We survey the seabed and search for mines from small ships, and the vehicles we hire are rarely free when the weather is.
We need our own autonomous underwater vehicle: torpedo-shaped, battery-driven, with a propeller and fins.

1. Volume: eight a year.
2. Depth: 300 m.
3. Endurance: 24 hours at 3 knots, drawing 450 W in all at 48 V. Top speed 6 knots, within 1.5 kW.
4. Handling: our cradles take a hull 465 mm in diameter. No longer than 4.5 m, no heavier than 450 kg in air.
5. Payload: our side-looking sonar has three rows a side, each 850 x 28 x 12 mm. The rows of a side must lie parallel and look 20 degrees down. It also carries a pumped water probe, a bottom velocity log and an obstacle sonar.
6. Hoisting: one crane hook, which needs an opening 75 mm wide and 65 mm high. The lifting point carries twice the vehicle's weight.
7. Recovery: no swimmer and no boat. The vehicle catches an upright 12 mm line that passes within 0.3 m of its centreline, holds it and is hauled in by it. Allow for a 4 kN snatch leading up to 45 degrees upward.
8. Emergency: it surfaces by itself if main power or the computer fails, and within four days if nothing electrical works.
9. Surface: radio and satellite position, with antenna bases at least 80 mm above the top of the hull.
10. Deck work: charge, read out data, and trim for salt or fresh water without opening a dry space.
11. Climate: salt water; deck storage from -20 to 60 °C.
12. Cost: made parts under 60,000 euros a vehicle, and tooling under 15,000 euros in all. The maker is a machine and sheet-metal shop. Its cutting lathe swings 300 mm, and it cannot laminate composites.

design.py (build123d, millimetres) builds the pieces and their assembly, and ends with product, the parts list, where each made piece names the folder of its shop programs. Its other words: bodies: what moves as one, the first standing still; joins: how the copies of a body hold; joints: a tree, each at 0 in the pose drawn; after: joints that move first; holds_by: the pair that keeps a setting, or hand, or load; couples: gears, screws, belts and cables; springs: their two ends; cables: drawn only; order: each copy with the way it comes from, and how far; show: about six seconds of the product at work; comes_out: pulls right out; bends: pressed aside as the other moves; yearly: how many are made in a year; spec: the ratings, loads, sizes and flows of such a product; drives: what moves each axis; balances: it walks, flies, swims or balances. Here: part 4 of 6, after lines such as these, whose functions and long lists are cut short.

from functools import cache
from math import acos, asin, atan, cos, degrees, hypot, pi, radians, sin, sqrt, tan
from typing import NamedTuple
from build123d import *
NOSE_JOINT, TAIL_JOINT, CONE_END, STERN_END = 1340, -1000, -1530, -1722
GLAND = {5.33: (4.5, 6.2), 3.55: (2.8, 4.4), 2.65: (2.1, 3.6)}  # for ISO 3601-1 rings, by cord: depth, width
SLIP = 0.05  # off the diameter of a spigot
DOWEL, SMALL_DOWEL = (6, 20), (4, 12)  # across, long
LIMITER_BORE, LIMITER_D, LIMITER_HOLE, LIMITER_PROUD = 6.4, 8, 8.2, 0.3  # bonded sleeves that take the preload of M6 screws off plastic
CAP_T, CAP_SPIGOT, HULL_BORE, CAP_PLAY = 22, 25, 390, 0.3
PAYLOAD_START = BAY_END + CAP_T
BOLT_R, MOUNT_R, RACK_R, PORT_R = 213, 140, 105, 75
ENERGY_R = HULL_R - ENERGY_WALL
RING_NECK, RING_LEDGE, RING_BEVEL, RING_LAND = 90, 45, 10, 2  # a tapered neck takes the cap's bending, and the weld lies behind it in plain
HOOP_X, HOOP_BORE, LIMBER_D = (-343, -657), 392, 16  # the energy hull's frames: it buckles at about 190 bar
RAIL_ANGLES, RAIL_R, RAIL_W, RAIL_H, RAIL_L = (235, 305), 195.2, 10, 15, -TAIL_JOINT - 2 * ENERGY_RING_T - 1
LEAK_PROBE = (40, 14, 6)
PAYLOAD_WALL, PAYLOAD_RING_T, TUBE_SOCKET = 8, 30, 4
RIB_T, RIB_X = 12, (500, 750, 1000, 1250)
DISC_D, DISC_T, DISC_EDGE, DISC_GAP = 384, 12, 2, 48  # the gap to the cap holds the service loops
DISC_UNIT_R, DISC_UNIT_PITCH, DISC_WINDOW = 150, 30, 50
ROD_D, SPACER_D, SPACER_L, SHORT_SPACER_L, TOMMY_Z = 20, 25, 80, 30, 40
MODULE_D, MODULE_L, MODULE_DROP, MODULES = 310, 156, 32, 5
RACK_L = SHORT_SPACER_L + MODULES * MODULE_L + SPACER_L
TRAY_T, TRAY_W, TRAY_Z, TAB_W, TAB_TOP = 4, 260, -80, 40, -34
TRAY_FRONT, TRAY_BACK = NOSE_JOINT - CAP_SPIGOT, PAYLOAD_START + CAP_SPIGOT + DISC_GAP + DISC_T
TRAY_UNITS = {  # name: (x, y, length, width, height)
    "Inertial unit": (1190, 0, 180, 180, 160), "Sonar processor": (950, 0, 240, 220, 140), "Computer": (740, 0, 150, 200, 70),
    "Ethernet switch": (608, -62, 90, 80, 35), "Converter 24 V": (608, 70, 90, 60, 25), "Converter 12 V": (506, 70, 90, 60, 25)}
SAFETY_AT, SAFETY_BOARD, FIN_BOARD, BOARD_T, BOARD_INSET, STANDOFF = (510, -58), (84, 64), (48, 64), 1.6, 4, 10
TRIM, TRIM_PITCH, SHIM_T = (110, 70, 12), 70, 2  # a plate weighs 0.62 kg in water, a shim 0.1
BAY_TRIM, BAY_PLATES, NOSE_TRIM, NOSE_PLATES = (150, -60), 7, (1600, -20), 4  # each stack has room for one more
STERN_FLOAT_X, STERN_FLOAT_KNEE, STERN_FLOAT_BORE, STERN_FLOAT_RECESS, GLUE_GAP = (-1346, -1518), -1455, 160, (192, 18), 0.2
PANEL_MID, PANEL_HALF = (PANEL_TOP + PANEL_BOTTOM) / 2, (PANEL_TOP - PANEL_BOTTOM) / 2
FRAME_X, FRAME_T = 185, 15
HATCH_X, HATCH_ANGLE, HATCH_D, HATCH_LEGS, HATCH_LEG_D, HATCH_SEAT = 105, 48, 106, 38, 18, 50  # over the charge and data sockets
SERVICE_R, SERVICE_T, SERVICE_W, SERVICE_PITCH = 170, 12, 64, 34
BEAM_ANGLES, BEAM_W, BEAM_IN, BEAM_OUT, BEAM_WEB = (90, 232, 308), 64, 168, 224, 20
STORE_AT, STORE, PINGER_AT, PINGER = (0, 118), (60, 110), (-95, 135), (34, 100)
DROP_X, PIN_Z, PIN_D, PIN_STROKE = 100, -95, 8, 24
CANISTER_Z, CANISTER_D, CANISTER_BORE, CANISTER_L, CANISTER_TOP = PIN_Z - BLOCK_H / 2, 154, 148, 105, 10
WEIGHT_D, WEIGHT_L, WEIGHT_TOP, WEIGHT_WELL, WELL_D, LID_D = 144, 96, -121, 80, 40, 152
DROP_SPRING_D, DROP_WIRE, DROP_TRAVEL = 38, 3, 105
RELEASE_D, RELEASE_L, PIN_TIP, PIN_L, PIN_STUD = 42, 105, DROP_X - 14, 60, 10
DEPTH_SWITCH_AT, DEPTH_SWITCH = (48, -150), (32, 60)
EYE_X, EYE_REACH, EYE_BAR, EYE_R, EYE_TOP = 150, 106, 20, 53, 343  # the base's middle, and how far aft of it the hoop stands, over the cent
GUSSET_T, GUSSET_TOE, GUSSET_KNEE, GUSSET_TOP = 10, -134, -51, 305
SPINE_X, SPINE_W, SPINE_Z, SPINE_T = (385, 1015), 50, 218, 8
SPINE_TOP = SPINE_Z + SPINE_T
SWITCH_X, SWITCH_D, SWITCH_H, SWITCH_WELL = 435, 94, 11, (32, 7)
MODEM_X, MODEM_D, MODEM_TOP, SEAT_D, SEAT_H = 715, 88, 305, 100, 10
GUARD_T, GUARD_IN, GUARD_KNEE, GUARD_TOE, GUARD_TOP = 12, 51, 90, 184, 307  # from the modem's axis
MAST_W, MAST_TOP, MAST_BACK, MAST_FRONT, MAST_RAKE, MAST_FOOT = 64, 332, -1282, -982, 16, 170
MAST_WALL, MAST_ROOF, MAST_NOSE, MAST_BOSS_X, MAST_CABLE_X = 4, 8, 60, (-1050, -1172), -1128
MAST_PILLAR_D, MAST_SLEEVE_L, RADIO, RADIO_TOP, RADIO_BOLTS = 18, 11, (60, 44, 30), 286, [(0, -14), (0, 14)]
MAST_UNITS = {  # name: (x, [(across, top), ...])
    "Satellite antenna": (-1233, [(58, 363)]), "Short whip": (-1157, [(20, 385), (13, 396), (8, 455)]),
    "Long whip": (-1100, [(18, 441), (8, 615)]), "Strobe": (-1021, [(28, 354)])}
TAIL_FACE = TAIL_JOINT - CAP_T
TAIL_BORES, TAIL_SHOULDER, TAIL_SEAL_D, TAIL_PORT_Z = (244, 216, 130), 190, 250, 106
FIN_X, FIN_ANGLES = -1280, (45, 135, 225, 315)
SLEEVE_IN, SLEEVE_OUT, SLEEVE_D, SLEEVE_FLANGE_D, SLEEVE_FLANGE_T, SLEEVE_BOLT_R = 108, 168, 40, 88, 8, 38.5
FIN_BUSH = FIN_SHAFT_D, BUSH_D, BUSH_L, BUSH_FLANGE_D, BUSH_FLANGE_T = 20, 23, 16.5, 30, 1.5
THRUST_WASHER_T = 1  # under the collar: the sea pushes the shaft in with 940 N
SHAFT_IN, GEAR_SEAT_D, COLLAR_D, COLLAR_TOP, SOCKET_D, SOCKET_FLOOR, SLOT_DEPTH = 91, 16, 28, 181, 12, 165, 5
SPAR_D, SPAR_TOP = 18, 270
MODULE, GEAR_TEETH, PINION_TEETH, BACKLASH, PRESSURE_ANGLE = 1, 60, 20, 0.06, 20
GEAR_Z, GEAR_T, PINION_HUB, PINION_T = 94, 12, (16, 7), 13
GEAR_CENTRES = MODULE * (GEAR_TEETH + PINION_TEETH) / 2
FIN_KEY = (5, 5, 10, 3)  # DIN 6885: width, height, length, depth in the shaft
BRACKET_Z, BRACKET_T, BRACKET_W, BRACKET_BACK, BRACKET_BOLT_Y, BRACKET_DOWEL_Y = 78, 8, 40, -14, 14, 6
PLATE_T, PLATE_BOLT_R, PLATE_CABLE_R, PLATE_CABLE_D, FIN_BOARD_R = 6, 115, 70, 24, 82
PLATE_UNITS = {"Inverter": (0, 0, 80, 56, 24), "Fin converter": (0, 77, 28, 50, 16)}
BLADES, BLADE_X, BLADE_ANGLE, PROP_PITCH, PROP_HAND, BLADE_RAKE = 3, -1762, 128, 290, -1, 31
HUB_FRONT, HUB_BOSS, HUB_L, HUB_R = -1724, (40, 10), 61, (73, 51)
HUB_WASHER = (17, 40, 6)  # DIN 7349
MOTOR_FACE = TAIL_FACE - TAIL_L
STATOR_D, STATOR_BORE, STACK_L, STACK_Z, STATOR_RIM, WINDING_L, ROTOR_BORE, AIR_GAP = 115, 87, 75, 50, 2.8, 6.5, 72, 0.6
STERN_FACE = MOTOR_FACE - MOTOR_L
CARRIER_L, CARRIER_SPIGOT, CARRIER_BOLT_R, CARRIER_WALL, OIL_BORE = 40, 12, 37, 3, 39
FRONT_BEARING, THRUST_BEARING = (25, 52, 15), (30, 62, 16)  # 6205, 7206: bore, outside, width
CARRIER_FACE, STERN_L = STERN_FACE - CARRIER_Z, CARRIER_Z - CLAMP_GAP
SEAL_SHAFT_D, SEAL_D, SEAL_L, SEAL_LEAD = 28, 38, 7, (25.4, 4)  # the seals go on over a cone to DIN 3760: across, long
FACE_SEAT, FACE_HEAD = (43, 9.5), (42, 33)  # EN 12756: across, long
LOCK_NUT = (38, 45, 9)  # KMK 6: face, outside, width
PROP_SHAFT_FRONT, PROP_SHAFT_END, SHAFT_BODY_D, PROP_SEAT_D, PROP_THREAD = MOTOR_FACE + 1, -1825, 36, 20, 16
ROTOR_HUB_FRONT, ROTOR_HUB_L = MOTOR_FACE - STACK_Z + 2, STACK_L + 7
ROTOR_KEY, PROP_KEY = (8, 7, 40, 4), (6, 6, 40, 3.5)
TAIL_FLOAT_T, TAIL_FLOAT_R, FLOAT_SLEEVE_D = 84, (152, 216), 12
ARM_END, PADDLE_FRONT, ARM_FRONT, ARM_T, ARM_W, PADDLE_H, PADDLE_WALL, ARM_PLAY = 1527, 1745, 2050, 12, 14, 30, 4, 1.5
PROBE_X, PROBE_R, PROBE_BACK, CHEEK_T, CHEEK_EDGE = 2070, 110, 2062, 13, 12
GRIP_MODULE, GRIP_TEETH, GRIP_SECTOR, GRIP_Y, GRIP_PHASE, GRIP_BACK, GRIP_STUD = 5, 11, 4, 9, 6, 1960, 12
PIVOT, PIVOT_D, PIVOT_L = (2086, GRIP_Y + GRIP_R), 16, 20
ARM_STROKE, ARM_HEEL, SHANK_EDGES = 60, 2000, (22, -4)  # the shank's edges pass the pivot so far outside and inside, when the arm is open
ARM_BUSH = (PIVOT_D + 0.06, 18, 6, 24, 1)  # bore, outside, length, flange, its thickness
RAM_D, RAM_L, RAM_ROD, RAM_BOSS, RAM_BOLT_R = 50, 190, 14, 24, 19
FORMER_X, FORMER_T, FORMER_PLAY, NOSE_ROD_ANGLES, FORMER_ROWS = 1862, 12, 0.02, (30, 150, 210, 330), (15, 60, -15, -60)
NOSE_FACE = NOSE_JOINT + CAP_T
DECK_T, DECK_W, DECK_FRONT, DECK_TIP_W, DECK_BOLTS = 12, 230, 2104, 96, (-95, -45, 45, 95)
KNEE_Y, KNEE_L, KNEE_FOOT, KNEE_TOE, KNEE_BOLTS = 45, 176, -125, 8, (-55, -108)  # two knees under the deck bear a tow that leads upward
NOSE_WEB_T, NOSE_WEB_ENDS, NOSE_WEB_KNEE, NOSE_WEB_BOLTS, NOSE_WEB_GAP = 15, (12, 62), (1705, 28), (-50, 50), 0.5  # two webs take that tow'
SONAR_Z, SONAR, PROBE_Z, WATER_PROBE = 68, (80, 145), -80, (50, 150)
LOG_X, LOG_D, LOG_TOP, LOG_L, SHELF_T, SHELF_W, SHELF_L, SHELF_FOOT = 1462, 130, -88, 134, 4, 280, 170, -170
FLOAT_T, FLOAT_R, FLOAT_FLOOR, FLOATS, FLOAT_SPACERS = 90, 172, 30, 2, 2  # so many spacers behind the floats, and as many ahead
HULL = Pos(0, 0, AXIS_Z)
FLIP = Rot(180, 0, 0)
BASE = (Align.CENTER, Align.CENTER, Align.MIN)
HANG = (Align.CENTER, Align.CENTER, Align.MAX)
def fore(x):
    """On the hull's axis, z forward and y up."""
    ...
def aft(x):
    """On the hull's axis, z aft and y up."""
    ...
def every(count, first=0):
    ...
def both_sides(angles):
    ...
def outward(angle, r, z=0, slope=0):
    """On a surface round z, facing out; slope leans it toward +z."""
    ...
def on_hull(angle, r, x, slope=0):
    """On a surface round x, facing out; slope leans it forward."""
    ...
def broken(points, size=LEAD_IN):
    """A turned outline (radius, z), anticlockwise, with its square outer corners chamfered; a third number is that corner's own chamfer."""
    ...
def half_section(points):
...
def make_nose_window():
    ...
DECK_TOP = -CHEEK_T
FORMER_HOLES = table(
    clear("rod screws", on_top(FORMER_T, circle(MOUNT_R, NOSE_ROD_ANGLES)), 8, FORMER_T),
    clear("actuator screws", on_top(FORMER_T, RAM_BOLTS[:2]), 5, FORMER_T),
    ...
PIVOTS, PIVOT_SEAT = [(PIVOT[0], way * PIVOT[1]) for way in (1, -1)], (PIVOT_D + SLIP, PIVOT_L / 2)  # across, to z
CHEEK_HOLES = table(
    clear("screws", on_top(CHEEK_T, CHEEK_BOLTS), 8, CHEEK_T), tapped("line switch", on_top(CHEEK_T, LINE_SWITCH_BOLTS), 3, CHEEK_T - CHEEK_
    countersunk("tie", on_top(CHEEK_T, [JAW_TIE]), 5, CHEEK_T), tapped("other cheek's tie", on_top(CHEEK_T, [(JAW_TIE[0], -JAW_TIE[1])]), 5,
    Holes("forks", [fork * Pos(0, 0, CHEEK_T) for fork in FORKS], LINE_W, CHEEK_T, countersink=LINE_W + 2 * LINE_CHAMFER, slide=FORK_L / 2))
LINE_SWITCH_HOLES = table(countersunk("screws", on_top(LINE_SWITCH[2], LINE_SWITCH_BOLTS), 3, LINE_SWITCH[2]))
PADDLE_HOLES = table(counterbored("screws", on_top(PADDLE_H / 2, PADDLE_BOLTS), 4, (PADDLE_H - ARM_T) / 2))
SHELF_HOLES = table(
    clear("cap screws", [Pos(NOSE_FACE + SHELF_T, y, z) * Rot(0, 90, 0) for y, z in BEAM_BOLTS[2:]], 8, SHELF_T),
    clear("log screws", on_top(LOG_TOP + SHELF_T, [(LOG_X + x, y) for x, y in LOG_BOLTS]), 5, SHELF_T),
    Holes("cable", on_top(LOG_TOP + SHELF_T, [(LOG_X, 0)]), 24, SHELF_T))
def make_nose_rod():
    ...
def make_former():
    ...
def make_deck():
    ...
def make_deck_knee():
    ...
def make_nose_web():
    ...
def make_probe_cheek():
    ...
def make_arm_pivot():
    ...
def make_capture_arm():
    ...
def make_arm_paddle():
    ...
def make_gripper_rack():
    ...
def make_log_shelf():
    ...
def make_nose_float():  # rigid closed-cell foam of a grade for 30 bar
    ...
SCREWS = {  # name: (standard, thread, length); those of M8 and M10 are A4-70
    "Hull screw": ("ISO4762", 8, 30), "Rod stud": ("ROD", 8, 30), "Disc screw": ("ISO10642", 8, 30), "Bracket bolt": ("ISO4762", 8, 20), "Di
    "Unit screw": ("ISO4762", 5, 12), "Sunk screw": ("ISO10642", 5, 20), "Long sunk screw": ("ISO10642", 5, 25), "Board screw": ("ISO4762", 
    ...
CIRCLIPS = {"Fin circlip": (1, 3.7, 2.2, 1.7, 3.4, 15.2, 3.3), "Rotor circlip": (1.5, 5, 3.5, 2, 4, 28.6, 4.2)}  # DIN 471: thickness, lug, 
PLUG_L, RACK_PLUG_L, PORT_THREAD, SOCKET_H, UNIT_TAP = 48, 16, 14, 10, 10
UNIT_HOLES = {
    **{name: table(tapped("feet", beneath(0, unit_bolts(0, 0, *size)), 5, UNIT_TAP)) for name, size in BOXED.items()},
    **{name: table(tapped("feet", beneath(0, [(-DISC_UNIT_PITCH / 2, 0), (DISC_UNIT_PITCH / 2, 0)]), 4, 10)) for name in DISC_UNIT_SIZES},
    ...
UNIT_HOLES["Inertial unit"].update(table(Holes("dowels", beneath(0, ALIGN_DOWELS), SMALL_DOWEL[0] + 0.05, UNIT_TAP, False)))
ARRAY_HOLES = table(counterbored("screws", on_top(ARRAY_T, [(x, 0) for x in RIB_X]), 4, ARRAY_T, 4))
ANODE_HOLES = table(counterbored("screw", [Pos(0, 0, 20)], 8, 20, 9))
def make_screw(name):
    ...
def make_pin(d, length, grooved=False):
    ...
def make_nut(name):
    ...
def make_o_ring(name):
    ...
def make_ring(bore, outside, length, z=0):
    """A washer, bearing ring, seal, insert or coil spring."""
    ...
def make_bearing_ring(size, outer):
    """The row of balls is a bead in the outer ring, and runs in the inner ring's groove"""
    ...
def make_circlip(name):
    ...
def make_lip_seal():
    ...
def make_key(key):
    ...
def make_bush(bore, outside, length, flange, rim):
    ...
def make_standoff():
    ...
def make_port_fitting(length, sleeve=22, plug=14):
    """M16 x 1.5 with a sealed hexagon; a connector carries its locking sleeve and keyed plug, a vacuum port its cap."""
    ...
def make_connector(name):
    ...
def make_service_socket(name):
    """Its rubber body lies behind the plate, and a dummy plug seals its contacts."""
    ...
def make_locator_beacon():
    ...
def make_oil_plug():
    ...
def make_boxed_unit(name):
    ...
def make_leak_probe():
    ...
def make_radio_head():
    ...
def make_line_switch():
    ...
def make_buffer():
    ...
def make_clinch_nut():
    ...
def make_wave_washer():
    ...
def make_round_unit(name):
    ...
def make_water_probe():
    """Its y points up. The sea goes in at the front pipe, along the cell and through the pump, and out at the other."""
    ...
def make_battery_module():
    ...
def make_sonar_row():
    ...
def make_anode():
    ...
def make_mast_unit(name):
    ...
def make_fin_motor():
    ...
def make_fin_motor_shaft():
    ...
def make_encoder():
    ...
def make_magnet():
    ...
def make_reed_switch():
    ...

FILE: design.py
def make_stator():
    with BuildPart() as stator:
        add(make_ring(STATOR_BORE, STATOR_D, STACK_L))
        with PolarLocations(STATOR_BORE / 2, 24):
            Box(2.4, 1.2, STACK_L, align=BASE, mode=Mode.SUBTRACT)
        add(make_ring(STATOR_BORE + 2.6, STATOR_D - 2 * STATOR_RIM, STACK_L + 2 * WINDING_L, -WINDING_L))
    return stator.part


def make_rotor():
    with BuildPart() as rotor:
        add(make_ring(ROTOR_BORE, STATOR_BORE - 2 * AIR_GAP, STACK_L + 4))
        with PolarLocations(STATOR_BORE / 2 - AIR_GAP, 28):
            Box(6, 0.5, STACK_L + 4, align=BASE, mode=Mode.SUBTRACT)
    return rotor.part


def make_bearing_nut():
    face, outside, width = LOCK_NUT
    with BuildPart() as nut:
        add(make_ring(THRUST_BEARING[0], face, width))
        add(make_ring(THRUST_BEARING[0], outside, width - 1, 1))
        with PolarLocations(outside / 2, 4):
            Box(4, 5, width, align=BASE, mode=Mode.SUBTRACT)
    return nut.part


def make_arm_actuator():
    with BuildPart() as case:
        Cylinder(RAM_D / 2, RAM_L, align=HANG)
        Cylinder(RAM_BOSS / 2, FORMER_T + 6, align=BASE)
        with Locations((0, 0, -100)):
            Cylinder(RAM_ROD / 2 + 0.03, RAM_L, align=BASE, mode=Mode.SUBTRACT)
        drill(UNIT_HOLES["Arm actuator"])
    return case.part


def make_arm_actuator_rod():
    with BuildPart() as rod:
        Cylinder(RAM_ROD / 2, GRIP_BACK - FORMER_X + 100 - ARM_STROKE, align=HANG)
        Cylinder(4, GRIP_STUD, align=BASE)
    return rod.part


def make_release_actuator():
    with BuildPart() as case:
        Cylinder(RELEASE_D / 2, RELEASE_L, align=BASE)
        Cylinder(PIN_D / 2 + 0.03, 30 + PIN_STROKE, align=BASE, mode=Mode.SUBTRACT)
        drill(UNIT_HOLES["Release actuator"])
    return case.part


def make_release_actuator_rod():
    with BuildPart() as rod:
        Cylinder(PIN_D / 2, FRAME_X + FRAME_T / 2 + 30 - PIN_TIP - PIN_L, align=BASE)
        Cylinder(2.5, PIN_STUD, align=HANG)
    return rod.part


def make_grommet():
    bore, hole, rim, lip = PLATE_CABLE_D / 2 - 3, PLATE_CABLE_D / 2, PLATE_CABLE_D / 2 + 2, 2.5
    with BuildPart() as grommet:
        revolve(half_section(broken([(bore, -lip), (hole - 0.5, -lip, 0), (hole + 0.8, -0.5, 0), (hole + 0.8, 0, 0), (hole, 0), (hole, PLATE_T), (rim, PLATE_T, 0), (rim, PLATE_T + lip), (bore, PLATE_T + lip)], 1)), Axis.Z)
    return grommet.part


# ---- Where every copy stands
def heads(places, holes):
    """Screws in these holes of a piece that stands at each of the places."""
    return [place * seat for place in (places if isinstance(places, list) else [places]) for seat in holes.seats()]


def heads_behind(places, holes, sunk=0.0):
    """The same, put in from the holes' far side."""
    return [seat * Pos(0, 0, -holes.depth - sunk) * FLIP for seat in heads(places, holes)]


def all_heads(places, holes):
    return [seat for group in holes.values() for seat in heads(places, group)]


def lifted(places, z):
    return [place * Pos(0, 0, z) for place in places]


CAPS = [aft(TAIL_JOINT), fore(0), aft(PAYLOAD_START), fore(NOSE_JOINT)]
DISCS = [fore(-CAP_SPIGOT - RACK_L - DISC_T), fore(TRAY_BACK - DISC_T)]
BEAMS = [HULL * Rot(a - 90, 0, 0) for a in BEAM_ANGLES]
FRAME = fore(FRAME_X - FRAME_T / 2)
BLOCK = HULL * Pos(DROP_X, 0, CANISTER_Z)
WEIGHT_AT = HULL * Pos(DROP_X, 0, WEIGHT_TOP)
EYE = HULL * Pos(EYE_X, 0, BEAM_OUT)
SPINE = HULL * Pos(0, 0, SPINE_Z)
FLANKS = [HULL * Rot(a - 90, 0, 0) for a in both_sides([PANEL_MID])]
ROWS = [HULL * Pos(0, *at) * on_hull(aim, 0, 0) for at, aim in ARRAY_SEATS]
SHOES = [cap * Rot(0, 0, a) * Pos(0, 0, CAP_T) for cap in CAPS[1:3] for a in BEAM_ANGLES]
SERVICE, HATCH = (HULL * on_hull(HATCH_ANGLE, r, HATCH_X) for r in (SERVICE_R, 0))

COUPLER_AT = WEIGHT_AT * Pos(0, 0, -WEIGHT_WELL)
HOUSING, MOTOR, STERN, SEALS, SHAFT = (aft(x) for x in (TAIL_FACE, MOTOR_FACE, STERN_FACE, CARRIER_FACE, PROP_SHAFT_FRONT))
PLATE = HOUSING * Pos(0, 0, TAIL_SHOULDER - PLATE_T)
FINS = [HULL * on_hull(a, 0, FIN_X) for a in FIN_ANGLES]
BRACKETS = lifted(FINS, BRACKET_Z)
SERVOS = [place * Pos(GEAR_CENTRES, 0, 0) for place in BRACKETS]
SERVO_SHAFTS = [place * Rot(0, 0, 180 / PINION_TEETH) for place in SERVOS]
PINIONS = lifted(SERVO_SHAFTS, PINION_Z - BRACKET_Z)
FIN_BOARDS = [PLATE * Rot(0, 0, a) * Pos(FIN_BOARD_R, 0, -STANDOFF) * FLIP for a in FIN_ANGLES]
SAFETY = HULL * Pos(*SAFETY_AT, TRAY_Z + STANDOFF)
SPIN = Rot(0, 0, 120 - BLADE_ANGLE)
HUB = aft(HUB_FRONT) * SPIN
FORMER = fore(FORMER_X)
DECK = HULL * Pos(0, 0, DECK_TOP)
ARMS = [HULL, HULL * FLIP]
RADIO_AT = HULL * Pos(MAST_CABLE_X, 0, RADIO_TOP) * FLIP
STUD_SEATS = [HULL * Pos(x, 0, MAST_TOP - MAST_ROOF) * FLIP for x, _ in MAST_UNITS.values()]
LINE_SWITCH_AT = HULL * FLIP * Pos(0, 0, CHEEK_T)
PORTS = [*heads(CAPS, CAP_HOLES["ports"]), *heads(HOUSING, TAIL_HOLES["ports"])]
PORT_USE = "D--C--" "CVDS-K" "SDDCRD" "DDDDSV" "DV"  # four caps and the tail housing
PORT_SIGNS = {"Connector": "C", "Charge connector": "K", "Data connector": "D", "Signal connector": "S", "Release connector": "R", "Vacuum port": "V", "Blanking plug": "-"}
SERVICE_SOCKETS, DISC_SOCKETS = heads(SERVICE, SERVICE_HOLES["sockets"]), [heads(disc, DISC_HOLES["sockets"]) for disc in DISCS]
MOUNTS = [heads(cap, CAP_HOLES["mounts"]) for cap in CAPS]
RACK_FEET = heads(CAPS[1], CAP_HOLES["rack screws"])
NOSE_FEET = [MOUNTS[3][k] for k in (0, 2, 3, 5)]
GUIDE_FEET = heads(CAPS[::2], CAP_HOLES["guide pins"])
BILGES = [(-RING_NECK - 30, ENERGY_R), (TAIL_JOINT + RING_NECK + 22, ENERGY_R), (TRAY_BACK - DISC_T - DISC_GAP / 2, HULL_BORE / 2)]  # (x, radius) of a probe on a hull's floor
LEAK_PROBES = [  # at the lowest point of each dry room, and at both ends of the long ones
    *(HULL * Pos(x, 0, -sqrt(r ** 2 - LEAK_PROBE[1] ** 2 / 4)) for x, r in BILGES),
    CAPS[3] * Pos(0, 11 - HULL_BORE / 2, -CAP_SPIGOT) * FLIP, CAPS[0] * Pos(0, 10 - TAIL_BORES[0] / 2, CAP_T)]
FLOAT_SEATS = [HOUSING * Pos(way * x, y, TAIL_FLOAT_T) for way in (1, -1) for x, y in TAIL_FLOAT_BOLTS] + lifted(heads(FRAME, FRAME_HOLES["float bolts"]), TAIL_FLOAT_T)
FLOAT_WASHERS, TAIL_ANODES = FLOAT_SEATS[0:4:2] + FLOAT_SEATS[4:], FLOAT_SEATS[1:4:2]  # the anodes guard the aft seals and ring through their bolts
ANODES = [MOUNTS[cap][k] for cap in (1, 2) for k in (0, 2)]
NOSE_WEBS = [HULL * Pos(0, way * MOUNT_R, 0) * Rot(90, 0, 0) for way in (1, -1)]
STACKS = [  # (seat, plates)
    *((FRAME * Pos(way * BAY_TRIM[0], BAY_TRIM[1]) * FLIP, BAY_PLATES) for way in (1, -1)),
    *((HULL * Pos(NOSE_TRIM[0], way * (MOUNT_R - NOSE_WEB_T / 2), NOSE_TRIM[1]) * Rot(way * 90, 0, 0), NOSE_PLATES) for way in (1, -1))]
FLOAT_START = FLOAT_SPACERS * SPACER_L
FLOAT_SPACER_Z = [start + k * SPACER_L for start in (0, FLOAT_START + FLOATS * FLOAT_T) for k in range(FLOAT_SPACERS)]
CHEEKS = [HULL * FLIP, HULL]

AT = {
    "Energy tube": [fore(TAIL_JOINT + RING_NECK)], "Energy ring": CAPS[:2], "Payload tube": [fore(PAYLOAD_START + PAYLOAD_RING_T - TUBE_SOCKET)], "Payload ring": CAPS[2:],
    "Hull rib": [fore(x - RIB_T / 2) for x in RIB_X], "End cap": CAPS,
    "Energy frame": [fore(x - RIB_T / 2) for x in HOOP_X], "Rack rail": [fore(TAIL_JOINT / 2) * Rot(0, 0, a) * Pos(RAIL_R + RAIL_H / 2, 0) for a in RAIL_ANGLES], "Leak probe": LEAK_PROBES,
    "Hull seal": [cap * groove.middle() for cap in CAPS for groove in CAP_SEALS],
    "Hull screw": heads(CAPS, CAP_HOLES["hull screws"]),
    "Dowel": lifted(heads(CAPS, RING_HOLES["dowel"]), -10) + lifted(heads(CAPS[0], CAP_HOLES["tail dowels"]) + heads(CAPS[1:3], CAP_HOLES["shoe dowels"]) + heads(CAPS[3], CAP_HOLES["tail dowels"]), -9),
    "Small dowel": lifted(heads(BRACKETS, BRACKET_HOLES["dowels"]) + heads(HOUSING, TAIL_HOLES["plate dowels"]) + heads(COUPLER_AT, COUPLER_HOLES["dowel"]) + heads(CAPS[3], CAP_HOLES["tray dowels"]), -SMALL_DOWEL[1] / 2)
                   + [seat * FLIP for seat in heads(HULL, TRAY_HOLES["unit dowels"])],
    **{name: [port for port, use in zip(PORTS, PORT_USE) if use == sign] for name, sign in PORT_SIGNS.items()},
    "Anode": ANODES + TAIL_ANODES, "Anode bolt": heads(TAIL_ANODES, ANODE_HOLES["screw"]),
    "Rod stud": lifted(RACK_FEET + NOSE_FEET + GUIDE_FEET, 15), "Rack rod": RACK_FEET, "Nose rod": NOSE_FEET, "Guide pin": GUIDE_FEET, "Short spacer": RACK_FEET,
    "Rod spacer": [*lifted(RACK_FEET, RACK_L - SPACER_L), *(foot for z in FLOAT_SPACER_Z for foot in lifted(NOSE_FEET[:2], z))],
    "Battery module": [aft(-CAP_SPIGOT - SHORT_SPACER_L - k * MODULE_L) for k in range(MODULES)],
    "Rack disc": DISCS, "Disc screw": heads(DISCS[0], DISC_HOLES["rods"]) + heads(DISCS[1], DISC_HOLES["rods"])[1:],
    "Rack socket": [sockets[0] for sockets in DISC_SOCKETS], "Signal socket": DISC_SOCKETS[0][3::3] + DISC_SOCKETS[1][1:],
    **{name: [DISCS[0] * Rot(0, 0, a) * Pos(DISC_UNIT_R, 0, DISC_T)] for name, a in DISC_UNITS.items()}, "Reserve battery": [DISCS[1] * Rot(0, 0, DISC_UNITS["Contactor"]) * Pos(DISC_UNIT_R, 0, DISC_T)],
    "Disc unit screw": heads(DISCS[0], DISC_HOLES["units"]) + heads(DISCS[1], DISC_HOLES["units"])[2:4],
    "Tray": [HULL], "Tray nut": heads(HULL, TRAY_HOLES["tabs"]),
    **{name: [HULL * Pos(x, y, TRAY_Z)] for name, (x, y, *_) in TRAY_UNITS.items()},
    "Trim weight": [seat * Pos(0, 0, k * TRIM[2]) for seat, plates in STACKS for k in range(plates)], "Trim shim": [seat * Pos(0, 0, plates * TRIM[2]) for seat, plates in STACKS],
    "Trim nut": [seat * Pos(x, y, plates * TRIM[2] + SHIM_T) for seat, plates in STACKS for x, y in TRIM_STUDS],
    **{stud: [seat * Pos(x, y, SCREWS[stud][2] - root) for seat, _ in stacks for x, y in TRIM_STUDS] for stud, stacks, root in (("Trim stud", STACKS[:2], FRAME_T - 1), ("Nose stud", STACKS[2:], NOSE_WEB_T))},
    "Bay float": [FRAME * Pos(0, 0, FRAME_T), FRAME * Pos(0, 0, FRAME_T + TAIL_FLOAT_T) * Rot(0, 180, 0)], "Stern float": [aft(STERN_FLOAT_X[0])],
    "Charge socket": SERVICE_SOCKETS[:1], "Data socket": SERVICE_SOCKETS[1:], "Socket nut": SERVICE_SOCKETS,
    "Safety board": [SAFETY], "Fin driver": FIN_BOARDS,
    "Standoff": heads(HULL, TRAY_HOLES["board"]) + heads(PLATE, PLATE_HOLES["boards"]),
    "Board screw": lifted(heads(HULL, TRAY_HOLES["board"]) + heads(PLATE, PLATE_HOLES["boards"]), STANDOFF + BOARD_T),
    "Bay beam": BEAMS, "Load frame": [FRAME], "Beam tie": heads(BEAMS, BEAM_HOLES["frame screw"]),
    "Beam shoe": SHOES, "Shoe bolt": [beam * seat for end in (0, 2) for beam in BEAMS for seat in BEAM_HOLES["shoe bolts"].seats()[end:end + 2]],
    "Service plate": [SERVICE], "Service screw": heads(FRAME, FRAME_HOLES["service screws"]), "Service hatch": [HATCH], **dict.fromkeys(("Hatch sleeve", "Hatch screw"), lifted(heads(HATCH, HATCH_HOLES["screws"]), LIMITER_PROUD)),
    "Release block": [BLOCK], "Canister": [BLOCK], "Drop weight": [WEIGHT_AT], "Weight lid": [HULL * Pos(DROP_X, 0, 0)], "Coupler": [COUPLER_AT], "Drop spring": [COUPLER_AT],
    "Release actuator": [FRAME * Pos(0, PIN_Z, FRAME_T)], "Release actuator rod": [fore(PIN_TIP + PIN_L) * Pos(0, PIN_Z)], "Release pin": [fore(PIN_TIP) * Pos(0, PIN_Z)],
    "Data store": [FRAME * Pos(*STORE_AT, FRAME_T)], "Pinger": [FRAME * Pos(*PINGER_AT) * FLIP], "Depth switch": [FRAME * Pos(*DEPTH_SWITCH_AT, FRAME_T)],
    "Store screw": heads(FRAME, FRAME_HOLES["unit screws"]) + heads(FRAME, FRAME_HOLES["pinger screw"]),
    "Corroding bolt": [WEIGHT_AT * Pos(0, 0, -WEIGHT_L) * FLIP], "Safing screw": heads(WEIGHT_AT, WEIGHT_HOLES["safing screw"]),
    "Eye base": [EYE], "Eye hoop": [EYE * Pos(-EYE_REACH, 0, 2)], "Eye gusset": [HULL * Pos(0, GUSSET_T / 2, 0) * Rot(90, 0, 0)],
    "Eye bolt": heads(EYE, EYE_HOLES["screws"]),
    "Spine": [SPINE], "Modem seat": [HULL * Pos(MODEM_X, 0, SPINE_TOP)], "Modem": [HULL * Pos(MODEM_X, 0, SPINE_TOP + SEAT_H)],
    "Modem guard": [HULL * Pos(MODEM_X, 0, SPINE_TOP) * Rot(0, 0, a) * Pos(0, GUARD_T / 2, 0) * Rot(90, 0, 0) for a in every(2)],
    "Switch cover": [HULL * Pos(SWITCH_X, 0, SPINE_TOP)], "Magnetic switch": [HULL * Pos(SWITCH_X, 0, SPINE_TOP)], "Switch screw": heads(SPINE, SPINE_HOLES["switch screws"]),
    "Sonar receiver": [ROWS[k] for k in (0, 2, 3, 5)], "Sonar transmitter": [ROWS[k] for k in (1, 4)],
    "Top skin": [HULL], "Bottom skin": [HULL * FLIP], "Flank panel": FLANKS, "Panel screw": all_heads(FLANKS, FLANK_HOLES),
    "Tail housing": [HOUSING], "Tail seal": lifted([HOUSING], GLAND[3.55][0] / 2), "Servo plate": [PLATE], "Grommet": [PLATE * Pos(*way) for way in PLATE_CABLE_WAYS],
    **{name: [PLATE * Pos(x, y, 0) * FLIP] for name, (x, y, *_) in PLATE_UNITS.items()},
    "Inverter screw": heads(PLATE, PLATE_HOLES["unit screws"]),
    "Servo bracket": BRACKETS, "Fin motor": SERVOS, "Fin motor shaft": SERVO_SHAFTS,
    "Pinion": PINIONS, "Pinion screw": [seat * Pos(0, 0, z) for seat, z in zip(heads(PINIONS, PINION_HOLES["set screws"]), (-0.5, 0) * 4)],
    "Fin encoder": lifted(BRACKETS, BRACKET_T), "Encoder screw": lifted(heads(BRACKETS, BRACKET_HOLES["encoder screws"]), 4), "Encoder magnet": lifted(FINS, SHAFT_IN),
    "Fin sleeve": FINS, "Sleeve seal": [fin * SLEEVE_GROOVES[0].middle() for fin in FINS], "Fin seal": [fin * groove.middle() for fin in FINS for groove in SLEEVE_GROOVES[1:]],
    "Fin bush": [fin * place for fin in FINS for place in (Pos(0, 0, SLEEVE_OUT), Pos(0, 0, SLEEVE_IN) * FLIP)],
    "Stop pin": lifted(heads(FINS, SLEEVE_HOLES["stop pin"]), -10), "Fin shaft": FINS, "Fin washer": lifted(FINS, GEAR_Z + GEAR_T), "Thrust washer": lifted(FINS, COLLAR_Z - THRUST_WASHER_T),
    "Fin key": [fin * outward(0, GEAR_SEAT_D / 2 - FIN_KEY[3], GEAR_Z + GEAR_T / 2) for fin in FINS], "Fin gear": lifted(FINS, GEAR_Z), "Fin circlip": lifted(FINS, GEAR_Z - CIRCLIPS["Fin circlip"][0]),
    "Fin spar": FINS, "Fin": FINS, "Spar screw": lifted(FINS, SPAR_TOP),
    "Motor housing": [MOTOR], "Motor seal": [MOTOR * MOTOR_GROOVE.middle()], "Stator": lifted([MOTOR], STACK_Z), "Rotor": [aft(ROTOR_HUB_FRONT)], "Rotor hub": [aft(ROTOR_HUB_FRONT) * SPIN],
    "Propeller shaft": [SHAFT * SPIN], "Rotor circlip": lifted([SHAFT], ROTOR_AT - CIRCLIPS["Rotor circlip"][0]),
    **{name: [SHAFT * SPIN * outward(0, d / 2 - key[3], z)] for name, (key, d, z) in zip(("Shaft key", "Propeller key"), SHAFT_KEYS)},
    "Front bearing inner": [SHAFT], "Front bearing outer": [SHAFT], "Wave washer": lifted([MOTOR], BEARING_FLOOR),
    **{f"Thrust bearing {ring}": [SHAFT * Pos(0, 0, THRUST_AT + k * THRUST_BEARING[2]) for k in range(2)] for ring in ("inner", "outer")},
    "Bearing nut": lifted([SHAFT], NUT_AT), "Stern tube": [STERN], "Stern seal": [STERN * STERN_GROOVE.middle()],
    "Seal carrier": [SEALS], "Carrier seal": [SEALS * CARRIER_GROOVE.middle()], "Lip seal": lifted([SEALS], CARRIER_WALL), "Oil plug": heads(SEALS, CARRIER_HOLES["oil filler"]),
    "Face seal seat": lifted([SEALS], CARRIER_L - FACE_SEAT[1]), "Face seal head": lifted([SEALS], CARRIER_L),
    "Propeller hub": [HUB], "Blade": [HUB * outward(a, 0, BLADE_Z) for a in every(BLADES, 60)], "Blade screw": heads(HUB, HUB_HOLES["blade screws"]),
    "Propeller washer": lifted([HUB], HUB_L), "Propeller nut": lifted([HUB], HUB_L + HUB_WASHER[2]), "Spinner": lifted([HUB], HUB_L),
    "Tail float": [HOUSING, HOUSING * Pos(0, 0, TAIL_FLOAT_T) * Rot(0, 180, 0)], "Float sleeve": lifted(FLOAT_SEATS, -TAIL_FLOAT_T), "Float washer": FLOAT_WASHERS,
    "Tail cone": [HULL], "Stern fairing": [HULL], "Mast": [HULL], "Mast nut": heads_behind(HULL, CONE_HOLES["mast nuts"], SLIP), **dict.fromkeys(("Mast sleeve", "Mast screw"), lifted(heads(HULL, MAST_HOLES["screws"]), LIMITER_PROUD)),
    "Mast insert": heads(HULL, MAST_HOLES["inserts"]), "Radio head": [RADIO_AT], "Radio screw": [RADIO_AT * Pos(x, y, RADIO[2]) for x, y in RADIO_BOLTS],
    **{name: [HULL * Pos(x, 0, MAST_TOP)] for name, (x, _) in MAST_UNITS.items()}, "Locator beacon": STUD_SEATS[:1], "Antenna nut": STUD_SEATS[1:],
    "Log shelf": [HULL], "Velocity log": [HULL * Pos(LOG_X, 0, LOG_TOP) * FLIP], "Nose float": [fore(NOSE_FACE + FLOAT_START + k * FLOAT_T) for k in range(FLOATS)],
    "Former": [FORMER], "Nose web": NOSE_WEBS, "Deck": [DECK], "Deck screw": heads(FORMER, FORMER_HOLES["deck screws"]),
    "Deck knee": [HULL * Pos(FORMER_X + FORMER_T, way * KNEE_Y + DECK_T / 2, 0) * Rot(90, 0, 0) for way in (1, -1)], "Arm buffer": heads(FORMER, FORMER_HOLES["buffers"]), "Line switch": [LINE_SWITCH_AT],
    "Obstacle sonar": [FORMER * Pos(0, SONAR_Z, FORMER_T)], "Water probe": [FORMER * Pos(0, PROBE_Z, FORMER_T)],
    "Arm actuator": [FORMER], "Arm actuator rod": [fore(GRIP_BACK)], "Ram screw": heads(FORMER, FORMER_HOLES["actuator screws"]), "Gripper rack": [HULL],
    "Capture arm": ARMS, "Arm paddle": ARMS, "Arm bush": [arm * Pos(*PIVOT) * side * Pos(0, 0, ARM_T / 2) for arm in ARMS for side in (Location(), FLIP)],
    "Arm pivot": [HULL * Pos(x, y, -PIVOT_L / 2) for x, y in PIVOTS], "Probe cheek": CHEEKS, "Probe bolt": heads(HULL, CHEEK_HOLES["screws"]),
    "Upper nose": [HULL], "Lower nose": [HULL], "Nose window": [HULL], "Nose screw": [screw for side in (1, -1) for screw in heads(HULL, nose_holes(side)["anchors"])],
    "Array screw": heads(ROWS, ARRAY_HOLES["screws"]), "Spine screw": heads(SPINE, SPINE_HOLES["rib screws"])}

SETS = {  # screws that serve in several places: set: (screw, places)
    "tray": ("Bracket bolt", heads(HULL, TRAY_HOLES["flanges"])), "shelf": ("Shelf bolt", heads(HULL, SHELF_HOLES["cap screws"])),
    "tray units": ("Unit screw", heads(HULL, TRAY_HOLES["units"])), "cone": ("Unit screw", heads(HULL, CONE_HOLES["stern screws"])),
    "guards": ("Sunk screw", heads(SPINE, SPINE_HOLES["guard screws"])), "jaws": ("Long sunk screw", heads(CHEEKS, CHEEK_HOLES["tie"])),
    "release": ("Long sunk screw", heads(FRAME, FRAME_HOLES["actuator screws"])), "modem": ("Long sunk screw", heads(SPINE, SPINE_HOLES["modem screws"])),
    "servos": ("Servo screw", heads(BRACKETS, BRACKET_HOLES["motor screws"])), "line switch": ("Servo screw", heads(LINE_SWITCH_AT, LINE_SWITCH_HOLES["screws"])),
    "shoes": ("Frame bolt", heads(SHOES, SHOE_HOLES["cap screws"])), "knees": ("Frame bolt", heads(FORMER, FORMER_HOLES["knee screws"])),
    "block": ("Frame bolt", heads(FRAME, FRAME_HOLES["block screws"])), "tail": ("Frame bolt", heads_behind(HOUSING, TAIL_HOLES["cap screws"])), "former": ("Frame bolt", heads(FORMER, FORMER_HOLES["rod screws"])),
    "webs": ("Frame bolt", heads(FORMER, FORMER_HOLES["web screws"])),
    "canister": ("Long screw", heads(BLOCK, BLOCK_HOLES["canister screws"])), "carrier": ("Long screw", heads(SEALS, CARRIER_HOLES["stern screws"])),
    "lid": ("Small screw", heads(AT["Weight lid"], LID_HOLES["screws"])),
    "brackets": ("Small screw", heads(PLATE, PLATE_HOLES["bracket screws"])), "left paddle": ("Small screw", heads(ARMS[0], PADDLE_HOLES["screws"])), "right paddle": ("Small screw", heads(ARMS[1], PADDLE_HOLES["screws"])),
    "top skin": ("Skin screw", all_heads(HULL, TOP_HOLES)), "bottom skin": ("Skin screw", all_heads(HULL * FLIP, BOTTOM_HOLES)), "cone rim": ("Skin screw", heads(HULL, CONE_HOLES["rim screws"])),
    "nose rim": ("Skin screw", [screw for side in (1, -1) for screw in heads(HULL, nose_holes(side)["slots"])]),
    "plate": ("Flange screw", heads(PLATE, PLATE_HOLES["housing screws"])), "sleeves": ("Flange screw", heads_behind(FINS, SLEEVE_HOLES["screws"])), "stern": ("Flange screw", heads(STERN, STERN_HOLES["motor screws"])),
    "fairing": ("Flange screw", heads(HULL, FAIRING_HOLES["screws"])), "log": ("Unit screw", heads(HULL, SHELF_HOLES["log screws"])), "sensors": ("Flange screw", heads(FORMER, FORMER_HOLES["sensor screws"])),
    "floats": ("Float bolt", lifted(FLOAT_WASHERS[:2], 1.6)), "bay floats": ("Float bolt", lifted(FLOAT_WASHERS[2:], 1.6)),
    "motor": ("Motor bolt", heads_behind(MOTOR, MOTOR_HOLES["tail screws"])), "anodes": ("Motor bolt", heads(ANODES, ANODE_HOLES["screw"]))}
NUMBERS = {}
for label, (screw, places) in SETS.items():
    AT.setdefault(screw, []).extend(places)
    NUMBERS[label] = range(len(AT[screw]) - len(places) + 1, len(AT[screw]) + 1)


def placed(name, piece):
    return [place * piece for place in AT[name]]


if __name__ == "__main__":
    assembly = Compound(children=[
        *placed("Energy tube", make_energy_tube()),  # Energy tube
        *placed("Energy ring", make_energy_ring()),  # Energy ring
        *placed("Energy frame", make_energy_frame()),  # Energy frame
        *placed("Rack rail", make_rack_rail()),  # Rack rail
        *placed("Payload tube", make_payload_tube()),  # Payload tube
        *placed("Payload ring", make_payload_ring()),  # Payload ring
        *placed("Hull rib", make_hull_rib()),  # Hull rib
        *placed("End cap", make_end_cap()),  # End cap
        *placed("Hull seal", make_o_ring("Hull seal")),  # Hull seal
        *placed("Dowel", make_pin(*DOWEL, grooved=True)),  # Dowel
        *placed("Small dowel", make_pin(*SMALL_DOWEL, grooved=True)),  # Small dowel
        *placed("Connector", make_connector("Connector")),  # Connector
        *placed("Charge connector", make_connector("Charge connector")),  # Charge connector
        *placed("Signal connector", make_connector("Signal connector")),  # Signal connector
        *placed("Release connector", make_connector("Release connector")),  # Release connector
        *placed("Data connector", make_connector("Data connector")),  # Data connector
        *placed("Rack socket", make_port_fitting(RACK_PLUG_L)),  # Rack socket
        *placed("Signal socket", make_port_fitting(RACK_PLUG_L, 18)),  # Signal socket
        *placed("Vacuum port", make_port_fitting(20)),  # Vacuum port
        *placed("Blanking plug", make_port_fitting(8)),  # Blanking plug
        *placed("Anode", make_anode()),  # Anode
        *placed("Rack rod", make_rack_rod()),  # Rack rod
        *placed("Nose rod", make_nose_rod()),  # Nose rod
        *placed("Rod spacer", make_rod_spacer()),  # Rod spacer
        *placed("Short spacer", make_short_spacer()),  # Short spacer
        *placed("Guide pin", make_guide_pin()),  # Guide pin
        *placed("Battery module", make_battery_module()),  # Battery module
        *placed("Rack disc", make_rack_disc()),  # Rack disc
        *placed("Fuse", make_boxed_unit("Fuse")),  # Fuse
        *placed("Contactor", make_boxed_unit("Contactor")),  # Contactor
        *placed("Battery master", make_boxed_unit("Battery master")),  # Battery master
        *placed("Charge relay", make_boxed_unit("Charge relay")),  # Charge relay
        *placed("Reserve battery", make_boxed_unit("Reserve battery")),  # Reserve battery
        *placed("Leak probe", make_leak_probe()),  # Leak probe
        *placed("Tray", make_tray()),  # Tray
        *placed("Tray nut", make_nut("Tray nut")),  # Tray nut
        *placed("Inertial unit", make_boxed_unit("Inertial unit")),  # Inertial unit
        *placed("Sonar processor", make_boxed_unit("Sonar processor")),  # Sonar processor
        *placed("Computer", make_boxed_unit("Computer")),  # Computer
        *placed("Ethernet switch", make_boxed_unit("Ethernet switch")),  # Ethernet switch
        *placed("Converter 24 V", make_boxed_unit("Converter 24 V")),  # Converter 24 V
        *placed("Converter 12 V", make_boxed_unit("Converter 12 V")),  # Converter 12 V
        *placed("Trim weight", make_trim_weight()),  # Trim weight
        *placed("Trim shim", make_trim_shim()),  # Trim shim
        *placed("Trim nut", make_nut("Trim nut")),  # Trim nut
        *placed("Safety board", make_safety_board()),  # Safety board
        *placed("Fin driver", make_fin_driver()),  # Fin driver
        *placed("Standoff", make_standoff()),  # Standoff
        *placed("Bay beam", make_bay_beam()),  # Bay beam
        *placed("Beam shoe", make_beam_shoe()),  # Beam shoe
        *placed("Service plate", make_service_plate()),  # Service plate
        *placed("Charge socket", make_service_socket("Charge connector")),  # Charge socket
        *placed("Data socket", make_service_socket("Data connector")),  # Data socket
        *placed("Socket nut", make_nut("Socket nut")),  # Socket nut
        *placed("Service hatch", make_service_hatch()),  # Service hatch
        *placed("Hatch sleeve", make_ring(LIMITER_BORE, LIMITER_D, HATCH_SEAT, -HATCH_SEAT)),  # Hatch sleeve
        *placed("Load frame", make_load_frame()),  # Load frame
        *placed("Bay float", make_bay_float()),  # Bay float
        *placed("Release block", make_release_block()),  # Release block
        *placed("Canister", make_canister()),  # Canister
        *placed("Drop weight", make_drop_weight()),  # Drop weight
        *placed("Weight lid", make_weight_lid()),  # Weight lid
        *placed("Coupler", make_coupler()),  # Coupler
        *placed("Drop spring", make_ring(DROP_SPRING_D - 2 * DROP_WIRE, DROP_SPRING_D, DROP_SPRING_L)),  # Drop spring
        *placed("Release actuator", make_release_actuator()),  # Release actuator
        *placed("Release actuator rod", make_release_actuator_rod()),  # Release actuator rod
        *placed("Release pin", make_release_pin()),  # Release pin
        *placed("Corroding bolt", make_screw("Eye bolt")),  # Corroding bolt
        *placed("Safing screw", make_screw("Safing screw")),  # Safing screw
        *placed("Depth switch", make_round_unit("Depth switch")),  # Depth switch
        *placed("Data store", make_round_unit("Data store")),  # Data store
        *placed("Pinger", make_round_unit("Pinger")),  # Pinger
        *placed("Eye base", make_eye_base()),  # Eye base
        *placed("Eye hoop", make_eye_hoop()),  # Eye hoop
        *placed("Eye gusset", make_eye_gusset()),  # Eye gusset
        *placed("Spine", make_spine()),  # Spine
        *placed("Modem seat", make_modem_seat()),  # Modem seat
        *placed("Modem", make_round_unit("Modem")),  # Modem
        *placed("Modem guard", make_modem_guard()),  # Modem guard
        *placed("Switch cover", make_switch_cover()),  # Switch cover
        *placed("Magnetic switch", make_reed_switch()),  # Magnetic switch
        *placed("Sonar receiver", make_sonar_row()),  # Sonar receiver
        *placed("Sonar transmitter", make_sonar_row()),  # Sonar transmitter
        *placed("Top skin", make_top_skin()),  # Top skin
        *placed("Bottom skin", make_bottom_skin()),  # Bottom skin
        *placed("Flank panel", make_flank_panel()),  # Flank panel
        *placed("Tail housing", make_tail_housing()),  # Tail housing
        *placed("Tail seal", make_o_ring("Tail seal")),  # Tail seal
        *placed("Servo plate", make_servo_plate()),  # Servo plate
        *placed("Grommet", make_grommet()),  # Grommet
        *placed("Inverter", make_boxed_unit("Inverter")),  # Inverter
        *placed("Fin converter", make_boxed_unit("Fin converter")),  # Fin converter
        *placed("Servo bracket", make_servo_bracket()),  # Servo bracket
        *placed("Fin motor", make_fin_motor()),  # Fin motor
        *placed("Fin motor shaft", make_fin_motor_shaft()),  # Fin motor shaft
        *placed("Pinion", make_pinion()),  # Pinion
        *placed("Fin encoder", make_encoder()),  # Fin encoder
        *placed("Encoder magnet", make_magnet()),  # Encoder magnet
        *placed("Fin sleeve", make_fin_sleeve()),  # Fin sleeve
        *placed("Sleeve seal", make_o_ring("Sleeve seal")),  # Sleeve seal
        *placed("Fin seal", make_o_ring("Fin seal")),  # Fin seal
        *placed("Fin bush", make_bush(*FIN_BUSH)),  # Fin bush
        *placed("Stop pin", make_pin(*DOWEL, grooved=True)),  # Stop pin
        *placed("Fin shaft", make_fin_shaft()),  # Fin shaft
        *placed("Fin washer", make_ring(FIN_SHAFT_D + 0.2, BUSH_FLANGE_D, 0.3)),  # Fin washer
        *placed("Thrust washer", make_ring(FIN_SHAFT_D + 0.2, BUSH_FLANGE_D, THRUST_WASHER_T)),  # Thrust washer
        *placed("Fin key", make_key(FIN_KEY)),  # Fin key
        *placed("Fin gear", make_fin_gear()),  # Fin gear
        *placed("Fin circlip", make_circlip("Fin circlip")),  # Fin circlip
        *placed("Fin spar", make_fin_spar()),  # Fin spar
        *placed("Fin", make_fin()),  # Fin
        *placed("Motor housing", make_motor_housing()),  # Motor housing
        *placed("Motor seal", make_o_ring("Motor seal")),  # Motor seal
        *placed("Stator", make_stator()),  # Stator
        *placed("Rotor", make_rotor()),  # Rotor
        *placed("Rotor hub", make_rotor_hub()),  # Rotor hub
        *placed("Propeller shaft", make_propeller_shaft()),  # Propeller shaft
        *placed("Rotor circlip", make_circlip("Rotor circlip")),  # Rotor circlip
        *placed("Shaft key", make_key(ROTOR_KEY)),  # Shaft key
        *placed("Propeller key", make_key(PROP_KEY)),  # Propeller key
        *placed("Wave washer", make_wave_washer()),  # Wave washer
        *placed("Front bearing inner", make_bearing_ring(FRONT_BEARING, False)),  # Front bearing inner
        *placed("Front bearing outer", make_bearing_ring(FRONT_BEARING, True)),  # Front bearing outer
        *placed("Thrust bearing inner", make_bearing_ring(THRUST_BEARING, False)),  # Thrust bearing inner
        *placed("Thrust bearing outer", make_bearing_ring(THRUST_BEARING, True)),  # Thrust bearing outer
        *placed("Bearing nut", make_bearing_nut()),  # Bearing nut
        *placed("Stern tube", make_stern_tube()),  # Stern tube
        *placed("Stern seal", make_o_ring("Stern seal")),  # Stern seal
        *placed("Seal carrier", make_seal_carrier()),  # Seal carrier
        *placed("Carrier seal", make_o_ring("Carrier seal")),  # Carrier seal
        *placed("Lip seal", make_lip_seal()),  # Lip seal
        *placed("Oil plug", make_oil_plug()),  # Oil plug
        *placed("Face seal seat", make_ring(SEAL_SHAFT_D + 1, FACE_SEAT[0] + 0.04, FACE_SEAT[1])),  # Face seal seat
        *placed("Face seal head", make_ring(SEAL_SHAFT_D - 0.04, *FACE_HEAD)),  # Face seal head
        *placed("Propeller hub", make_propeller_hub()),  # Propeller hub
        *placed("Blade", make_blade()),  # Blade
        *placed("Propeller washer", make_ring(*HUB_WASHER)),  # Propeller washer
        *placed("Propeller nut", make_nut("Propeller nut")),  # Propeller nut
        *placed("Spinner", make_spinner()),  # Spinner
        *placed("Tail float", make_tail_float()),  # Tail float
        *placed("Float sleeve", make_float_sleeve()),  # Float sleeve
        *placed("Float washer", make_ring(8.4, 16, 1.6)),  # Float washer
        *placed("Tail cone", make_tail_cone()),  # Tail cone
        *placed("Stern float", make_stern_float()),  # Stern float
        *placed("Stern fairing", make_stern_fairing()),  # Stern fairing
        *placed("Mast", make_mast()),  # Mast
        *placed("Mast insert", make_ring(6, 7, 12, -12)),  # Mast insert
        *placed("Mast sleeve", make_ring(LIMITER_BORE, LIMITER_D, MAST_SLEEVE_L, -MAST_SLEEVE_L)),  # Mast sleeve
        *placed("Mast nut", make_clinch_nut()),  # Mast nut
        *placed("Radio head", make_radio_head()),  # Radio head
        *placed("Satellite antenna", make_mast_unit("Satellite antenna")),  # Satellite antenna
        *placed("Short whip", make_mast_unit("Short whip")),  # Short whip
        *placed("Long whip", make_mast_unit("Long whip")),  # Long whip
        *placed("Strobe", make_mast_unit("Strobe")),  # Strobe
        *placed("Antenna nut", make_nut("Antenna nut")),  # Antenna nut
        *placed("Locator beacon", make_locator_beacon()),  # Locator beacon
        *placed("Log shelf", make_log_shelf()),  # Log shelf
        *placed("Velocity log", make_round_unit("Velocity log")),  # Velocity log
        *placed("Nose float", make_nose_float()),  # Nose float
        *placed("Former", make_former()),  # Former
        *placed("Nose web", make_nose_web()),  # Nose web
        *placed("Deck", make_deck()),  # Deck
        *placed("Deck knee", make_deck_knee()),  # Deck knee
        *placed("Arm buffer", make_buffer()),  # Arm buffer
        *placed("Line switch", make_line_switch()),  # Line switch
        *placed("Obstacle sonar", make_round_unit("Obstacle sonar")),  # Obstacle sonar
        *placed("Water probe", make_water_probe()),  # Water probe
        *placed("Arm actuator", make_arm_actuator()),  # Arm actuator
        *placed("Arm actuator rod", make_arm_actuator_rod()),  # Arm actuator rod
        *placed("Gripper rack", make_gripper_rack()),  # Gripper rack
        *placed("Capture arm", make_capture_arm()),  # Capture arm
        *placed("Arm paddle", make_arm_paddle()),  # Arm paddle
        *placed("Arm bush", make_bush(*ARM_BUSH)),  # Arm bush
        *placed("Arm pivot", make_arm_pivot()),  # Arm pivot
        *placed("Probe cheek", make_probe_cheek()),  # Probe cheek
        *placed("Upper nose", make_upper_nose()),  # Upper nose
        *placed("Lower nose", make_lower_nose()),  # Lower nose
        *placed("Nose window", make_nose_window()),  # Nose window
        *placed("Hull screw", make_screw("Hull screw")),  # Hull screw
        *placed("Rod stud", make_screw("Rod stud")),  # Rod stud
        *placed("Disc screw", make_screw("Disc screw")),  # Disc screw
        *placed("Disc unit screw", make_screw("Disc unit screw")),  # Disc unit screw
        *placed("Board screw", make_screw("Board screw")),  # Board screw
        *placed("Beam tie", make_screw("Beam tie")),  # Beam tie
        *placed("Store screw", make_screw("Store screw")),  # Store screw
        *placed("Eye bolt", make_screw("Eye bolt")),  # Eye bolt
        *placed("Switch screw", make_screw("Switch screw")),  # Switch screw
        *placed("Panel screw", make_screw("Panel screw")),  # Panel screw
        *placed("Inverter screw", make_screw("Inverter screw")),  # Inverter screw
        *placed("Servo screw", make_screw("Servo screw")),  # Servo screw
        *placed("Pinion screw", make_screw("Pinion screw")),  # Pinion screw
        *placed("Encoder screw", make_screw("Encoder screw")),  # Encoder screw
        *placed("Spar screw", make_screw("Spar screw")),  # Spar screw
        *placed("Blade screw", make_screw("Blade screw")),  # Blade screw
        *placed("Mast screw", make_screw("Mast screw")),  # Mast screw
        *placed("Deck screw", make_screw("Deck screw")),  # Deck screw
        *placed("Ram screw", make_screw("Ram screw")),  # Ram screw
        *placed("Probe bolt", make_screw("Probe bolt")),  # Probe bolt
        *placed("Nose screw", make_screw("Nose screw")),  # Nose screw
        *placed("Bracket bolt", make_screw("Bracket bolt")),  # Bracket bolt
        *placed("Shelf bolt", make_screw("Shelf bolt")),  # Shelf bolt
        *placed("Unit screw", make_screw("Unit screw")),  # Unit screw
        *placed("Sunk screw", make_screw("Sunk screw")),  # Sunk screw
        *placed("Long sunk screw", make_screw("Long sunk screw")),  # Long sunk screw
        *placed("Frame bolt", make_screw("Frame bolt")),  # Frame bolt
        *placed("Long screw", make_screw("Long screw")),  # Long screw
        *placed("Small screw", make_screw("Small screw")),  # Small screw
        *placed("Skin screw", make_screw("Skin screw")),  # Skin screw
        *placed("Flange screw", make_screw("Flange screw")),  # Flange screw
        *placed("Float bolt", make_screw("Float bolt")),  # Float bolt
        *placed("Motor bolt", make_screw("Motor bolt")),  # Motor bolt
        *placed("Shoe bolt", make_screw("Shoe bolt")),  # Shoe bolt
        *placed("Service screw", make_screw("Service screw")),  # Service screw
        *placed("Hatch screw", make_screw("Hatch screw")),  # Hatch screw
        *placed("Radio screw", make_screw("Radio screw")),  # Radio screw
        *placed("Anode bolt", make_screw("Anode bolt")),  # Anode bolt
        *placed("Array screw", make_screw("Array screw")),  # Array screw
        *placed("Spine screw", make_screw("Spine screw")),  # Spine screw
        *placed("Trim stud", make_screw("Trim stud")),  # Trim stud
        *placed("Nose stud", make_screw("Nose stud")),  # Nose stud
    ])

# ---- The product
YELLOW, GREY, BLACK, ANODISED, STAINLESS = "#dcd416 paint", "#9aa09c paint", "#16181c plastic", "#55595e anodised aluminium", "stainless steel"
AL, AL_SHEET, TITANIUM = "aluminium 6061-T6", "aluminium 5052-H32", "titanium grade 2"
MADE = {  # name: (material, finish)
    "Energy tube": (AL, YELLOW), "Energy ring": (AL, YELLOW), "Payload tube": (AL, ANODISED), "Payload ring": (AL, ANODISED), "Hull rib": (AL, ANODISED), "End cap": (AL, ANODISED),
    "Rack rod": (AL, "aluminium"), "Rod spacer": (AL, ANODISED), "Rack disc": ("phenolic laminate", "#7a4a26 plastic"), "Tray": (AL_SHEET, "aluminium"), "Trim weight": ("mild steel S235", "zinc steel"),
    "Safety board": ("FR4", "green"), "Fin driver": ("FR4", "green"),
    "Bay beam": (AL, ANODISED), "Load frame": (AL, ANODISED), "Release block": (AL, ANODISED), "Canister": (AL, ANODISED), "Drop weight": ("mild steel S235", "zinc steel"), "Weight lid": ("PA12", YELLOW),
    "Coupler": ("stainless steel 316", STAINLESS), "Release pin": ("stainless steel 316", STAINLESS), "Drop spring": ("stainless steel 304", STAINLESS),
    "Eye base": (TITANIUM, "titanium"), "Eye hoop": (TITANIUM, "titanium"), "Eye gusset": (TITANIUM, "titanium"),
    "Spine": (AL, ANODISED), "Modem seat": (AL, GREY), "Modem guard": (AL, GREY), "Switch cover": ("acetal (POM)", "#d8dad2 plastic"),
    "Top skin": ("ASA", YELLOW), "Bottom skin": ("ASA", YELLOW), "Flank panel": ("ASA", "#0d1018 plastic"),
    "Tail housing": (AL, ANODISED), "Servo plate": (AL, "aluminium"), "Servo bracket": (AL, "aluminium"), "Pinion": ("alloy steel 42CrMo4", "blackened steel"), "Fin gear": ("alloy steel 42CrMo4", "blackened steel"),
    "Fin sleeve": (AL, ANODISED), "Fin shaft": (TITANIUM, "titanium"), "Fin spar": (TITANIUM, "titanium"), "Fin": ("PA12", "#2e3136 paint"),
    "Motor housing": (AL, ANODISED), "Stern tube": (AL, ANODISED), "Seal carrier": (AL, ANODISED), "Propeller shaft": ("stainless steel 316", STAINLESS), "Rotor hub": (AL, "aluminium"),
    "Propeller hub": (AL, YELLOW), "Blade": ("PA12", "#74745c paint"), "Spinner": (AL, YELLOW), "Tail cone": (AL_SHEET, YELLOW), "Stern fairing": ("PA12", YELLOW), "Mast": ("PA12", YELLOW),
    "Tail float": ("foam", "#d9c9a0 plastic"), "Nose rod": ("stainless steel 316", STAINLESS), "Log shelf": (AL_SHEET, ANODISED), "Nose float": ("foam", "#d9c9a0 plastic"), "Former": (AL, ANODISED), "Deck": ("stainless steel 316", STAINLESS),
    "Gripper rack": ("stainless steel 316", STAINLESS), "Capture arm": (TITANIUM, "titanium"), "Arm paddle": ("PA12", GREY), "Probe cheek": (TITANIUM, "titanium"), "Float sleeve": (AL, ANODISED),
    "Upper nose": ("ASA", YELLOW), "Lower nose": ("ASA", YELLOW), "Nose window": ("PA12", "#0d1018 paint"),
    "Energy frame": (AL, YELLOW), "Rack rail": (AL, YELLOW), "Short spacer": (AL, ANODISED), "Guide pin": (AL, ANODISED), "Beam shoe": (AL, ANODISED),
    "Service plate": (AL, ANODISED), "Service hatch": ("PA12", YELLOW), "Deck knee": ("stainless steel 316", STAINLESS),
    "Trim shim": ("mild steel S235", "zinc steel"), "Bay float": ("foam", "#d9c9a0 plastic"), "Stern float": ("foam", "#d9c9a0 plastic"), "Nose web": (AL, ANODISED), "Arm pivot": ("stainless steel 316", STAINLESS)}
FIN_MOTOR = "brushless planetary gear motor 36 mm, 24 V 40 W, 33 to 1, 2 N m, 6 peak, Hall sensors"
THRUST_MOTOR = "frameless torque motor 115 x 75, bore 72, 48 V, 12.3 N m, 34 peak, Hall sensors"
ARM_RAM = "subsea linear actuator 24 V 60 W, oil-filled, 1000 N, 30 mm/s, stroke 62, self-locking, overload clutch 5500 N, with driver, RS-485, position sensor and switch input"
RELEASE_RAM = "subsea linear actuator 12 V 15 W, oil-filled, 1000 N, 8 mm/s, stroke 24, self-locking, with end switches"
GROOVED_PIN = "grooved pin ISO 8745 6 x 20, half-length taper grooved, A2"
